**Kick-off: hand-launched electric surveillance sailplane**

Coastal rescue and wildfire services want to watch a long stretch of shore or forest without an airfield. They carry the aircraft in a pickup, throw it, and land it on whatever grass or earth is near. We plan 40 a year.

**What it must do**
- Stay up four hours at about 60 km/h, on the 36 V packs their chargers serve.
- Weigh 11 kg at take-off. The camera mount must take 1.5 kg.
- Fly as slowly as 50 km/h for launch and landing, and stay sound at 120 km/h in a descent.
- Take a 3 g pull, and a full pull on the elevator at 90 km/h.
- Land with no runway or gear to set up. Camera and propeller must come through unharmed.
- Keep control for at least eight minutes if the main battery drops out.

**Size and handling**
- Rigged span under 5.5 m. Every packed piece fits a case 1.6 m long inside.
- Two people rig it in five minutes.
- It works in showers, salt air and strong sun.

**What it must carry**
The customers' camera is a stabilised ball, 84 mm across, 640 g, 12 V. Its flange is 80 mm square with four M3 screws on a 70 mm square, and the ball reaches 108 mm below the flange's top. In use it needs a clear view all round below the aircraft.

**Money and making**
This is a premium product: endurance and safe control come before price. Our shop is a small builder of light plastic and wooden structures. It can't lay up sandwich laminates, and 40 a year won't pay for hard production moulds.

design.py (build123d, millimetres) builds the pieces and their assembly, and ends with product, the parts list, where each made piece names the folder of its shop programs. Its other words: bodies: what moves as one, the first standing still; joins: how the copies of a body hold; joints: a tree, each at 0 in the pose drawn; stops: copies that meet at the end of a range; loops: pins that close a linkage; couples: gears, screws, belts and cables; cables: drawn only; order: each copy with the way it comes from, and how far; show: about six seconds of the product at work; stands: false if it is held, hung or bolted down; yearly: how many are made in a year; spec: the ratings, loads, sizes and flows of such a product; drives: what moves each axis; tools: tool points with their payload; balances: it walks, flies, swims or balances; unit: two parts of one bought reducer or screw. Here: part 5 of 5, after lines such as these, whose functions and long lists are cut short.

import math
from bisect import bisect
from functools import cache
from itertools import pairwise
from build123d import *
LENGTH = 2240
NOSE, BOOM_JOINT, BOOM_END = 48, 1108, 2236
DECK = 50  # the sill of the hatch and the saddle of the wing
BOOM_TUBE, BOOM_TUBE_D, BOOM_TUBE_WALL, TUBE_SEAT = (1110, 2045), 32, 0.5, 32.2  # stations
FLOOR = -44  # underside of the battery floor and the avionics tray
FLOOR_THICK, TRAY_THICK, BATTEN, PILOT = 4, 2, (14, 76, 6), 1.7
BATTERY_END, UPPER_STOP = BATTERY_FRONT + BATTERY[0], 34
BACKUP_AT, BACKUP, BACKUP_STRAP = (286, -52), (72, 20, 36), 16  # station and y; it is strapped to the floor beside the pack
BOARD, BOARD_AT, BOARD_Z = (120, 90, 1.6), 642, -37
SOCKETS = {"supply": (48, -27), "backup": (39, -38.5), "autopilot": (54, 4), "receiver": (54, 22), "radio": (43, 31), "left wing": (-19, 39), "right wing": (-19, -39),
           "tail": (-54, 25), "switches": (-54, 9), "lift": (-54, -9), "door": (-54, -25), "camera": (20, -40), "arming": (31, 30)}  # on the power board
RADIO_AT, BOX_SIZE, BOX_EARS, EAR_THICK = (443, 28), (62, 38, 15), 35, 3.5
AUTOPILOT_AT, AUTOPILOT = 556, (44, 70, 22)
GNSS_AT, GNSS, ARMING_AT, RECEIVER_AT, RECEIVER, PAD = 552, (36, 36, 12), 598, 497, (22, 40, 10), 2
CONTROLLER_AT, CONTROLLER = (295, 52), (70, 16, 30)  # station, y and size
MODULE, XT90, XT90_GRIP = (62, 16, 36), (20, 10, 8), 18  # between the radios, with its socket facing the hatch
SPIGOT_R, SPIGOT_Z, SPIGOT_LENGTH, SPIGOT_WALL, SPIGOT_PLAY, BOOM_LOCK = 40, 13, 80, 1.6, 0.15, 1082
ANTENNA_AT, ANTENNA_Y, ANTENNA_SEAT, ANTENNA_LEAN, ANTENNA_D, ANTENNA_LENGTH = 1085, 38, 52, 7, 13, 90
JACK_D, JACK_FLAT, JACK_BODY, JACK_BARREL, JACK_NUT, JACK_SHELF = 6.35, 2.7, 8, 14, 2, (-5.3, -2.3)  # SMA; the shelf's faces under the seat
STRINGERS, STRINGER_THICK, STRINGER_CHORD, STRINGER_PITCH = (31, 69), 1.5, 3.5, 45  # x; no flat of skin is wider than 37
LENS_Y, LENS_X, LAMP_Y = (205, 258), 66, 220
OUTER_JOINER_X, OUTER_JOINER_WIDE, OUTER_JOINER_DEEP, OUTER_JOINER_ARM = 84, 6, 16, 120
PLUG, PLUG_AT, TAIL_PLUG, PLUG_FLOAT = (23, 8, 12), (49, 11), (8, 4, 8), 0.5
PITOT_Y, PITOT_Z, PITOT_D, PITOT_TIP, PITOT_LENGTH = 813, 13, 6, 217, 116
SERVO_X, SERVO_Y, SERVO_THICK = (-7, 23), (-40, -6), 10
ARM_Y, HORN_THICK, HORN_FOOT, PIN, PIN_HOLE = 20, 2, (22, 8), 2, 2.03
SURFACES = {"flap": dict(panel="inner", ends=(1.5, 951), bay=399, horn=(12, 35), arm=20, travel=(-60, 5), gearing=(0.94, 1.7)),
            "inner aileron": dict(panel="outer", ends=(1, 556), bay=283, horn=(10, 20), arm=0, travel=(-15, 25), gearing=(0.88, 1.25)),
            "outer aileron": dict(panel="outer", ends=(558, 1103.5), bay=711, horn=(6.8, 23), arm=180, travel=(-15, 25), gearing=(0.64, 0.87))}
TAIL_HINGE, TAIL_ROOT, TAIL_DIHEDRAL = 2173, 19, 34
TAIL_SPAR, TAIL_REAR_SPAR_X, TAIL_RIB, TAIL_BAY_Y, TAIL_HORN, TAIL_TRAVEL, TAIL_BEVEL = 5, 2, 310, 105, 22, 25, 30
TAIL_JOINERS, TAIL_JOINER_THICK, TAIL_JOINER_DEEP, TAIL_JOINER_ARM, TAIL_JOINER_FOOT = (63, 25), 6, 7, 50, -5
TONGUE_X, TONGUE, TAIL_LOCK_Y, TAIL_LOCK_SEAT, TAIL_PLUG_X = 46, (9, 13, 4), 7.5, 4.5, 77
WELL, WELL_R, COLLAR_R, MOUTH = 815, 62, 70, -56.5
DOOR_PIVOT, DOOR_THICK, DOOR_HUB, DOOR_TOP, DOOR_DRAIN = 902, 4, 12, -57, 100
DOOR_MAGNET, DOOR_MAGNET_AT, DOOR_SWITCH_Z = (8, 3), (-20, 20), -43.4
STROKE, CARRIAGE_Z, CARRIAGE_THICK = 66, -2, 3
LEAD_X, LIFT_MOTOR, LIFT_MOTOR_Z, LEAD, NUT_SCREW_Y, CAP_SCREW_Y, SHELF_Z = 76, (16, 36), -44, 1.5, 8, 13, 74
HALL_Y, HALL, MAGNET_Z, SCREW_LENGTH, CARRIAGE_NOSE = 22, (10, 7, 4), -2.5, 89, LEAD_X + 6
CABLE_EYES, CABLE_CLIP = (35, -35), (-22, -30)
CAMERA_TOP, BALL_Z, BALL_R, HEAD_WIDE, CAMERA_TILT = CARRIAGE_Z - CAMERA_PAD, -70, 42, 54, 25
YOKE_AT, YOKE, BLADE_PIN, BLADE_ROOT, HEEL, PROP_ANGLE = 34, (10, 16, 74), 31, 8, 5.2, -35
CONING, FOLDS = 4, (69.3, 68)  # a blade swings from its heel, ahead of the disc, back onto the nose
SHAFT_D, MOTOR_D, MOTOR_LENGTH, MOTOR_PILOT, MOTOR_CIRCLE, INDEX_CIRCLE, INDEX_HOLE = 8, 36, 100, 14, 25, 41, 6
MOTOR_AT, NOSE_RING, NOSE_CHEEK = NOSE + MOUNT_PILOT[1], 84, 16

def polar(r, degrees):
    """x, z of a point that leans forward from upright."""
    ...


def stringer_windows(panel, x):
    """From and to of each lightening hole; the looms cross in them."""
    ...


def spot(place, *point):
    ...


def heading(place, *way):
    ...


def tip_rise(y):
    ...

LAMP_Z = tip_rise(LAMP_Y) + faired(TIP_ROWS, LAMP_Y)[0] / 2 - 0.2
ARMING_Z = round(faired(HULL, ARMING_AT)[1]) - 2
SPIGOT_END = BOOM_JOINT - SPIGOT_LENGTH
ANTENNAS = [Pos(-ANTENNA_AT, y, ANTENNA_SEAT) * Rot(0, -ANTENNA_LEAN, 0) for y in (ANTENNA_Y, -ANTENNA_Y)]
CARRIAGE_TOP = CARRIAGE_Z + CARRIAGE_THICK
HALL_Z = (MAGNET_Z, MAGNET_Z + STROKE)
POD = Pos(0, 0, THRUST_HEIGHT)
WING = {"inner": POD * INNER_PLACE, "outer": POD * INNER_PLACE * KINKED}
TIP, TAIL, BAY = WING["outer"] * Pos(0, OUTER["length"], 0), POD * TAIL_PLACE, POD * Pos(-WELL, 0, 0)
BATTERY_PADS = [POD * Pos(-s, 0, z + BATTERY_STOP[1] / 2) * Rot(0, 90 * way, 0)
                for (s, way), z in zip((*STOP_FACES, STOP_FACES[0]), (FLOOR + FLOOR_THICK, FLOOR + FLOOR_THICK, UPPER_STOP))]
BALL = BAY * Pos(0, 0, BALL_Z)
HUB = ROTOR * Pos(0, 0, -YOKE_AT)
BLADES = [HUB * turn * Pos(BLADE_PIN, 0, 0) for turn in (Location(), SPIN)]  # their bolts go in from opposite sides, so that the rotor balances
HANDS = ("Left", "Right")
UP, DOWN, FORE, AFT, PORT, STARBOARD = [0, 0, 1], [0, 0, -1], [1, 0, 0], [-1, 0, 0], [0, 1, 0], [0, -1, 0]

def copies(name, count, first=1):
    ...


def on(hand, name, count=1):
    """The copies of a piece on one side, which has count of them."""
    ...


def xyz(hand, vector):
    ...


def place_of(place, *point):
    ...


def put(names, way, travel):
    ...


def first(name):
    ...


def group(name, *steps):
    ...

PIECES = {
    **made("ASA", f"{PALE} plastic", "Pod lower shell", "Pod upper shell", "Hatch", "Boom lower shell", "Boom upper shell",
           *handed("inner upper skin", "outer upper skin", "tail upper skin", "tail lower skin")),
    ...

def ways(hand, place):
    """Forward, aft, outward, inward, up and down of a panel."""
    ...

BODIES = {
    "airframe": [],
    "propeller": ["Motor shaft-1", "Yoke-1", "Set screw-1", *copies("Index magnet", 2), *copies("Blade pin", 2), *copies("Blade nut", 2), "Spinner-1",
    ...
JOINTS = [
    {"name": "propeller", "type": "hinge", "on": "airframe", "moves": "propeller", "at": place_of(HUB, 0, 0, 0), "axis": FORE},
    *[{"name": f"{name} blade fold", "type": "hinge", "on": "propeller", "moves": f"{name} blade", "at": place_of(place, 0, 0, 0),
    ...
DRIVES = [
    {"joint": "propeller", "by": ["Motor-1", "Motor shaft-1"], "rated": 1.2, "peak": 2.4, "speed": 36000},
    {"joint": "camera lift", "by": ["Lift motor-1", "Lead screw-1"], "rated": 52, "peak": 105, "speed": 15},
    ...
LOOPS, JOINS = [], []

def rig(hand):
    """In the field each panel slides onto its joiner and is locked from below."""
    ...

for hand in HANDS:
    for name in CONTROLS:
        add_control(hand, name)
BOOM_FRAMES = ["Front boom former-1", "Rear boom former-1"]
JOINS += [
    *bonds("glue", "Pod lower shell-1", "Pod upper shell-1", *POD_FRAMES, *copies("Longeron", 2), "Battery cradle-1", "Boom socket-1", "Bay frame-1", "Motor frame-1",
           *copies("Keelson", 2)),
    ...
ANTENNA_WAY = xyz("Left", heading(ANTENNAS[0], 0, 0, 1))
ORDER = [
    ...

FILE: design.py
    put("Motor mount-1", FORE, 20), put(["Index sensor-1", *copies("Mount screw", 4)], FORE, 20), put(copies("Antenna", 2), ANTENNA_WAY, 30),
    group("motor", {"put": ["Motor-1", "Motor shaft-1"]}, put("Motor sink-1", AFT, 80)),
    {"put": ["@motor"], "path": [[-180, 0, 0], [0, 0, 150]]}, put(copies("Motor screw", 4), FORE, 20),
    *[{"put": [f"Battery pad-{k}"], "path": [xyz("Left", heading(place, 0, 0, 15)), [0, 0, 120]]} for k, place in enumerate(BATTERY_PADS, 1)],
    {"put": ["Backup battery-1"], "path": [[0, 25, 0], [0, 0, 160]]},
    {"put": ["Motor controller-1"], "path": [[0, -25, 0], [0, 0, 160]]}, {"put": ["Safety receiver-1"], "path": [[0, 0, 20], [40, 0, 0], [0, 0, 140]]},
    put(["Data radio-1", "Power module-1", "Video processor-1"], UP, 160), put(copies("Radio screw", 6), UP, 160),
    put("Autopilot pad-1", UP, 160), put("Autopilot-1", UP, 160), put("Power board-1", UP, 160), put(copies("Board screw", 4), UP, 160),
    group("door", first("Door-1"), put(["Door arm-1", "Door magnet-1"], UP, 10), put("Door ring-1", UP, 25), put("Door washer-1", DOWN, 15)),
    put("@door", DOWN, 30), put("Door screw-1", DOWN, 30),
    put(["Camera base-1", *BODIES["camera yoke"], *BODIES["camera head"]], DOWN, 90), put(copies("Camera screw", 4), DOWN, 120),
    group("boom", first("Boom lower shell-1"),
          group("boom frames", first("Boom tube-1"), put(BOOM_FRAMES[0], FORE, 330), put(BOOM_FRAMES[1], AFT, 330), put("Boom spigot-1", FORE, 50),
                put("Tail mount-1", AFT, 60), put("Boom stringer-1", PORT, 20), put("Boom stringer-2", STARBOARD, 20)),
          put("@boom frames", UP, 80), put("Boom upper shell-1", UP, 90), put("Boom insert-1", UP, 15), put("Loom plug-5", FORE, 25),
          put(copies("Tail joiner", 2), UP, 40), put(copies("Tail joiner screw", 2), DOWN, 30),
          *[step for hand in HANDS for out, down in [ways(hand, TAIL)[2::3]] for step in (put(on(hand, "Tail insert"), down, 15), put(on(hand, "Tail socket"), out, 20))]),
    put("@boom", AFT, 100), put("Boom lock-1", UP, 40),
    group("wing centre", first("Wing centre-1"), {"put": ["Satellite receiver-1"], "path": [[GNSS_AT - ARMING_AT - 2, 0, 0], [0, 0, -40]]},
          put("Arming switch-1", UP, 30), put("Switch nut-1", DOWN, 60),
          *[put(on(hand, "Loom socket", 2)[0], ways(hand, WING["inner"])[2], 25) for hand in HANDS]),
    put("@wing centre", UP, 70), put(copies("Wing bolt", 4), UP, 70), put("Centre joiner-1", PORT, 450),
    *rig("Left"), *rig("Right"),
    put("Battery-1", UP, 160), put("Battery plug-1", UP, 120),
    group("hatch", first("Hatch-1"), put(["Hatch front frame-1", "Hatch rear frame-1"], DOWN, 70)), put("@hatch", UP, 70), put(copies("Hatch screw", 2), UP, 80),
    group("yoke", first("Yoke-1"), put(copies("Index magnet", 2), AFT, 10)), put("@yoke", FORE, 20),
    put("Yoke washer-1", FORE, 10), put("Yoke screw-1", FORE, 20), put("Set screw-1", xyz("Left", heading(HUB, 0, 1, 0)), 25),
    *[put(f"Blade-{k}", xyz("Left", heading(place, 1, 0, 0)), 30) for k, place in enumerate(BLADES, 1)],
    *[put(f"{name}-{k}", xyz("Left", heading(place, 0, way, 0)), far) for k, place in enumerate(BLADES, 1) for name, way, far in (("Blade pin", 1, 25), ("Blade nut", -1, 12))],
    put("Spinner-1", FORE, 50), *[put(f"Spinner screw-{k}", xyz("Left", heading(HUB, 0, way, 0)), 20) for k, way in ((1, -1), (2, 1))],
]


def cable(d, colours, *points, moving=0):
    """A core for each colour: straight runs between corners, with round bends. The first corners may ride on the carriage."""
    points, cores = [Vector(p) for p in points], [{"d": d, "finish": f"{colour} rubber", "through": []} for colour in colours.split()]
    spread, way = d / 2 / math.sin(math.pi / len(cores)) if len(cores) > 1 else 0, (points[1] - points[0]).normalized()
    aside = Plane(points[0], z_dir=way).x_dir
    for k, (a, b) in enumerate(zip(points, points[1:])):
        before, way = way, (b - a).normalized()
        aside -= (before + way) * (aside.dot(way) / (1 + before.dot(way)))  # the cores go round the bend without twisting
        lead = min(5 * (d + 2 * spread), (b - a).length * (0.49 if 0 < k < len(points) - 2 else 0.8))
        ends = ((a + way * lead * (k > 0), k), (b - way * lead * (k < len(points) - 2), k + 1))
        for at, corner in ends[k == moving - 1:]:  # it hangs free from the last corner on the carriage
            for n, core in enumerate(cores):
                u, v = polar(spread, 360 * n / len(cores))
                core["through"].append(["carriage" if corner < moving else "airframe", [round(c, 2) for c in at + aside * v + way.cross(aside) * u],
                                        [round(c, 3) for c in way]])
    return cores


def in_pod(*points):
    """From stations and heights above the thrust line."""
    return [spot(POD, -s, y, z) for s, y, z in points]


def from_board(socket, *points):
    """A lead that rises from a socket of the power board."""
    x, y = SOCKETS[socket]
    return in_pod((BOARD_AT - x, y, BOARD_Z + 9), (BOARD_AT - x, y, points[0][2]), *points)


def clipped(aside, crest):
    """A lead of the camera: up from its base, through the carriage's clip, and over in an arch."""
    (x, y), z = CABLE_CLIP, CARRIAGE_TOP + 2
    return [spot(BAY, u + aside, v, w) for u, v, w in ((x + 12, 8, CAMERA_TOP), (x + 12, 8, z + 6), (x, y + 14, z), (x, y - 13, z), (x + 12, y - 22, z + 6), (8, -52, crest), (24, -58, crest - 26))]


PAIR, SERVO_LEAD, LOOM = "red black", "brown red orange", "red black grey"
LANE, SLACK = 88, 75  # x of the looms beside the servos; the length of the loops that let the wing centre be lifted and unplugged


def crossing(panel, near, start, end, z):
    """A loom's way through the front stringer's nearest window, from x = start to x = end."""
    y = min(((u + v) / 2 for u, v in stringer_windows(panel, STRINGERS[1])), key=lambda middle: abs(middle - near))
    return [(x, y + way * 0.7 * abs(x - STRINGERS[1]), z) for x, way in ((start, -1), (end, 1))]


def looms(hand):
    def run(d, colours, *legs):
        return cable(d, colours, *(xyz(hand, spot(place, *p)) for place, points in legs for p in points))

    (x, z), back, entry = PLUG_AT, PLUG[2], ARM_Y + SERVO_Y[0]
    inner, outer, (flap, near, far) = WING["inner"], WING["outer"], (row["bay"] for row in SURFACES.values())
    u, v = SOCKETS["left wing"][0] - BOARD_AT, SOCKETS["left wing"][1]
    return [run(2, LOOM, (POD, [(u, v, BOARD_Z + 9), (u, v, 16), (u + SLACK, v - 3, 16), (u + SLACK, 30, 40), (u, 25, 40), (u, 25, DECK + 10)]), (inner, [(x, -back, z)])),
            run(1, SERVO_LEAD, (inner, [(x - 5, back, z), (x - 5, 250, z), (58, 290, 9), (58, flap + entry, 9)])),
            run(1.6, LOOM, (inner, [(x, back, z), *crossing("inner", 275, x, LANE, 10), *crossing("inner", 790, LANE, x, 10), (x, 900, z)]), (outer, [(x, -back, z)])),
            run(1, SERVO_LEAD, (outer, [(x - 5, back, z), (x - 5, 150, z), (58, 190, 9), (58, near + entry, 9)])),
            run(1, SERVO_LEAD, (outer, [(x, back, z), *crossing("outer", 175, x, LANE, 9), *crossing("outer", 530, LANE, 58, 9), (58, far + entry, 9)])),
            run(0.8, PAIR, (outer, [(x + 5, back, z), *crossing("outer", 175, x + 5, LANE, 13), (LANE, 760, 11), (80, 810, 8.5), (80, 1085, 6.5)]),
                (TIP, [(80, 10, 6.5), (62, 100, tip_rise(100) + 5.5), (LENS_X - 4.5, LAMP_Y - 45, LAMP_Z - 4.5), (LENS_X - 4.5, LAMP_Y, LAMP_Z)])),
            run(1, SERVO_LEAD, (POD, [(-SPIGOT_END - back, 3, SPIGOT_Z), (-1065, 3, SPIGOT_Z), (-BOOM_TUBE[0], 3, 0), (-2070, 1.2, 0)]),
                (TAIL, [(TAIL_PLUG_X, -20, 0), (TAIL_PLUG_X, -TAIL_PLUG[2], 0)])),
            run(1, SERVO_LEAD, (TAIL, [(TAIL_PLUG_X, TAIL_PLUG[2], 0), (TAIL_PLUG_X, 28, 0), (TAIL_PLUG_X - 2, 44, 0), (TAIL_PLUG_X - 2, 58, -0.5), (70, 69, -2.5),
                                       (64, 78, -2.5), (64, TAIL_BAY_Y + entry, -2)]))]


AUTOPILOT_TOP = FLOOR + TRAY_THICK + PAD + AUTOPILOT[2]
MODULE_TOP, MODULE_REAR, BOX_FRONT = FLOOR + FLOOR_THICK + MODULE[2], RADIO_AT[0] + MODULE[0] / 2, RADIO_AT[0] - BOX_SIZE[0] / 2
# Rails and what hangs on them.
# 36 V, 61 A peak (1500 W at the shaft, 83 % of a pack sagged to 30 V): battery, XT90 plug, power module (current sensor, 80 A fuse, motor switch),
#   motor controller, three phase leads to the motor. With the board's 5 A the pack gives 66 of its 72 A; the motor's fuse opens before its protection.
# 36 V, 5 A peak: the module's 10 A outlet to the power board, through a 7 A fuse and a diode.
# 14.8 V, 10 A peak: the backup battery to the same rail, through a 10 A fuse, a switch that the arming button's second pole closes, and a diode.
#   Disarmed, it gives nothing. Armed, the autopilot reads its voltage, and allows no launch under 16 V; it is charged on the ground kit's charger.
#   Four fifths of its 12.6 Wh fly all but the motor, 59 W, for ten minutes.
# That rail feeds five step-down converters of 5 A:
#   7.4 V, 5 A peak: left flap and aileron servos by the left wing loom;
#   7.4 V, 5 A peak: right flap and aileron servos by the right wing loom;
#   7.4 V, 3 A peak: both ruddervator servos by the tail loom, and nothing else;
#   12 V, 4.1 A peak: camera by its slack lead, data radio and from it the video processor, the DRV8871 bridge of the lift motor,
#     and, behind a fuse that resets, the door servo's own 7.4 V regulator, which gives 2.2 A into a short;
#   5 V, 0.8 A: autopilot, and through it the satellite receiver; position lamps; and, each behind a fuse that resets, airspeed sensor and Hall switches.
# 7 V, 0.7 A, by diodes from either wing rail: the safety receiver by its own lead and, behind a fuse and a 5 V regulator, the autopilot's second inlet.
# Servos and gimbal sense their own angles. The controller senses the rotor, and stops the propeller level by the index sensor.
# It cuts the power back when the motor's thermistor reads 100 C. The lift cannot run down unless the door's Hall switch reports it open.
# All eight surfaces get their pulses from the safety receiver's change-over: the autopilot's while it lives, else the safety pilot's or the termination's.
# The module's motor switch is closed only while the arming button is latched and the safety receiver's line allows it.
LEADS = [
    *[cable(4, colour, *in_pod((BATTERY_END, 0, z), (s, 0, z), (s, 0, MODULE_TOP + XT90_GRIP))) for colour, s, z in (("red", RADIO_AT[0] + 5, 46), ("black", RADIO_AT[0] - 5, 36))],
    *[cable(4, colour, *in_pod((s, MODULE[1] / 2, z), (s, CONTROLLER_AT[1], z), (380, CONTROLLER_AT[1], z - 8), (CONTROLLER_AT[0] + 35, CONTROLLER_AT[1], z - 8)))
      for colour, s, z in (("red", 418, -12), ("black", 424, -18))],
    *[cable(3.5, colour, *in_pod((CONTROLLER_AT[0] - 35, 49, z - 22), (230, 46, z - 18), (205, 43, z - 9), (183, 43, z - 9), (166, 14, z), (MOTOR_AT + MOTOR_LENGTH, 8, z)))
      for colour, z in (("red", 5), ("yellow", 0), ("black", -5))],
    cable(0.8, SERVO_LEAD, *in_pod((NOSE, INDEX_CIRCLE / 2, 0), (70, 22.5, 0), (150, 22.5, 0), (180, 42, 6), (270, 48, 6), (270, 48, -10))),
    cable(0.8, PAIR, *in_pod((MOTOR_AT + MOTOR_LENGTH, 8, 11), (166, 14, 11), (183, 43, 11), (280, 48, 11), (280, 48, -10))),
    cable(2, PAIR, *from_board("supply", (570, -44, -8), (510, -22, -10), (494, -4, -10), (MODULE_REAR, -4, -10))),
    cable(2, PAIR, *from_board("backup", (570, -54, -6), (480, -58, -8), (380, -56, -12), (BACKUP_AT[0] + BACKUP[0] / 2, BACKUP_AT[1], -12))),
    cable(1.4, LOOM, *from_board("receiver", (RECEIVER_AT + 6, 14, -10), (RECEIVER_AT + 6, 14, -30))),
    cable(1.8, LOOM, *from_board("autopilot", (AUTOPILOT_AT + 12, 8, -2), (AUTOPILOT_AT + 12, 8, AUTOPILOT_TOP))),
    cable(1.4, PAIR, *from_board("radio", (570, 44, -10), (490, 40, -10), (462, RADIO_AT[1], -10), (462, RADIO_AT[1], -25))),
    cable(1.5, LOOM, *from_board("tail", (705, 62, 12), (880, 62, 12), (940, 22, 13), (985, 0, SPIGOT_Z), (SPIGOT_END - PLUG[2], 0, SPIGOT_Z))),
    cable(1, SERVO_LEAD, *from_board("door", (705, -68, 6), (870, -66, 6), (DOOR_PIVOT, -42, 10), (DOOR_PIVOT, -18, 10), (DOOR_PIVOT, -18, -5.5))),
    cable(1.2, PAIR, *from_board("lift", (706, -5, -18), (714, 0, -35), (WELL - LEAD_X - 7.8, 0, -35))),
    *[cable(0.8, SERVO_LEAD, *from_board("switches", (715, y, -8), (728, y, -8), (728, y, z), (728, HALL_Y - HALL[1] / 2, z))) for y, z in zip((13, 10), HALL_Z)],
    cable(0.8, SERVO_LEAD, *from_board("switches", (705, 66, 6), (870, 66, 6), (DOOR_PIVOT - DOOR_MAGNET_AT[0], 52, -20),
                                       *((DOOR_PIVOT - DOOR_MAGNET_AT[0], DOOR_MAGNET_AT[1] + y, DOOR_SWITCH_Z + z) for y, z in ((18, 0), (HALL[1] / 2, -HALL[2] / 2))))),
    # The camera's leads are tied to the carriage, and arch from there to the frame's eye with more than the lift needs.
    cable(1.4, PAIR, *clipped(-2, 58), *in_pod((WELL - 60, -64, 30), (700, -62, 22), (BOARD_AT - SOCKETS["camera"][0], -52, 4),
                                               (BOARD_AT - SOCKETS["camera"][0], SOCKETS["camera"][1], BOARD_Z + 9)), moving=5),
    cable(2.5, "blue", *clipped(2, 52), *in_pod((WELL - 60, -61, 25), (700, -58, 17), (500, -42, 4), (462, -RADIO_AT[1], -5), (462, -RADIO_AT[1], -25)), moving=5),
    cable(2.5, "blue", *in_pod((BOX_FRONT, -42, -30), (BOX_FRONT - 20, -42, -30), (BOX_FRONT - 20, 42, -30), (BOX_FRONT, 42, -30))),
    cable(1.2, PAIR, *in_pod((BOX_FRONT, -16, -29), (BOX_FRONT - 12, -16, -29), (BOX_FRONT - 12, 16, -29), (BOX_FRONT, 16, -29))),
    cable(1, LOOM, *in_pod((470, 20, -25), (470, 20, -2), (AUTOPILOT_AT - 12, 24, -2), (AUTOPILOT_AT - 12, 24, AUTOPILOT_TOP))),
    cable(1, LOOM, *in_pod((RECEIVER_AT + 6, 4, -30), (RECEIVER_AT + 6, 4, -6), (AUTOPILOT_AT - 12, -6, -6), (AUTOPILOT_AT - 12, -6, AUTOPILOT_TOP))),
    cable(0.8, PAIR, *in_pod((RECEIVER_AT - 5, 0, -30), (RECEIVER_AT - 5, 0, -20), (MODULE_REAR, 0, -20))),
    cable(1, SERVO_LEAD, *in_pod((AUTOPILOT_AT, 30, AUTOPILOT_TOP), (AUTOPILOT_AT, 30, 2), (480, 62, 6), (380, 60, 6), (320, 49, 6), (320, 49, -10))),
    cable(1, SERVO_LEAD, *in_pod((AUTOPILOT_AT, -22, AUTOPILOT_TOP), (AUTOPILOT_AT, -22, 6), (MODULE_REAR - 5, -4, 6), (MODULE_REAR - 5, -4, MODULE_TOP))),
    cable(1.2, LOOM, *in_pod((GNSS_AT + GNSS[0] / 2, -10, DECK + 9), (588, -10, DECK + 9), (588, -14, 36), (588 + SLACK, -14, 36), (588 + SLACK, -14, 12),
                             (AUTOPILOT_AT + 12, -14, 6), (AUTOPILOT_AT + 12, -14, AUTOPILOT_TOP))),
    cable(1, LOOM, *in_pod((ARMING_AT, 0, ARMING_Z - 18), (ARMING_AT, 0, 34), (ARMING_AT + SLACK, 4, 34), (ARMING_AT + SLACK, 4, 14), (MODULE_REAR - 5, 4, 14),
                           (MODULE_REAR - 5, 4, MODULE_TOP))),
    cable(0.8, PAIR, *from_board("arming", (ARMING_AT + SLACK, 14, 8), (ARMING_AT + SLACK, 10, 28), (ARMING_AT, 4, 28), (ARMING_AT, 4, ARMING_Z - 18))),
    *[cable(2.5, "brown", *in_pod((MODULE_REAR, RADIO_AT[1] + y, -32), (505, 48 + y, -22), (600, 62 + y / 3, 26), (880, 58 + y / 3, 28), (935, hand * 30, 34), (1005, hand * ANTENNA_Y, 46)),
            *(spot(POD * place, x, 0, JACK_SHELF[0] - JACK_BODY / 2) for x in (JACK_BARREL + 16, JACK_BARREL))) for hand, y, place in zip((1, -1), (14, 8), ANTENNAS)],
    cable(0.8, LOOM, *(spot(WING["inner"], *p) for p in ((PLUG_AT[0] + 5, PLUG[2], PLUG_AT[1]), *crossing("inner", 275, PLUG_AT[0] + 5, LANE, 15),
                                                            (LANE, PITOT_Y, PITOT_Z + 1), (PITOT_TIP - PITOT_LENGTH, PITOT_Y, PITOT_Z)))),
    *looms("Left"), *looms("Right"),
]


def stick(roll, pitch, flaps=0):
    """The surfaces' angles for a roll to the left and a pull."""
    return {**{f"{hand} {name} aileron": max(way * roll, -15) for hand, way in (("left", 1), ("right", -1)) for name in ("inner", "outer")},
            "left ruddervator": pitch - roll / 2, "right ruddervator": pitch + roll / 2, "left flap": flaps, "right flap": flaps}


product = {
    "name": "Surveillance sailplane",
    "yearly": 40,
    "pieces": PIECES,
    "bodies": BODIES,
    "joins": JOINS,
    "joints": JOINTS,
    "loops": LOOPS,
    "couples": [{"follows": "lead screw", "drive": "camera lift", "ratio": -360 / LEAD, "between": ["Lead screw-1", "Lift nut-1"], "unit": True}],
    "stops": [{"joint": "camera lift", "at": 0, "between": ["Guide bush-3", "Bay frame-1"]},
              {"joint": "camera lift", "at": STROKE, "between": ["Guide bush-1", "Bay frame-1"]},
              *[{"joint": f"{name} blade fold", "at": at, "between": [f"Blade-{k}", stop]} for k, name, half in ((1, "first", "lower"), (2, "second", "upper"))
                for at, stop in ((-CONING, "Yoke-1"), (FOLDS[k - 1], f"Pod {half} shell-1"))]],
    "drives": DRIVES,
    "tools": [{"on": "Carriage-1", "at": place_of(BALL, 0, 0, 0), "payload_kg": 1.5}],
    "balances": True,
    "stands": False,
    "cables": [core for lead in LEADS for core in lead],
    "order": ORDER,
    "show": [{"move": {"propeller": 720, **stick(24, 10), "camera pan": -80, "camera tilt": 25}, "seconds": 1, "steady": True},
             {"move": {"propeller": 1440, **stick(-24, -10), "camera pan": 40, "camera tilt": -20}, "seconds": 1, "steady": True},
             {"move": {"propeller": 2160, **stick(0, 0), "camera pan": 0, "camera tilt": 0}, "seconds": 1, "steady": True},
             {"move": {"propeller": 2880 + 90 - PROP_ANGLE, "camera lift": STROKE}, "seconds": 1.5},
             {"move": {"door": 180, "first blade fold": FOLDS[0], "second blade fold": FOLDS[1], **stick(0, 12, -55)}, "seconds": 1.5}],
    # The loads are the lift of each wing at 3 g, and of the tail in a full pull at 90 km/h. The wing's own weight is not taken off, so its root bends as at 4.7 g.
    "spec": {"size": [LENGTH, 4880, None], "grams": 11000, "volts": 36, "run_hours": 4,
             "loads": [{"on": f"{hand} joint rib-1", "newtons": 160, "way": UP, "at": xyz(hand, spot(WING["outer"], OUTER_JOINER_X, 0, 12))} for hand in HANDS]
             + [{"on": "Tail mount-1", "newtons": 40, "way": DOWN, "at": place_of(POD, TAIL_JOINERS[0] - TAIL_HINGE, 0, 0)}]},
}
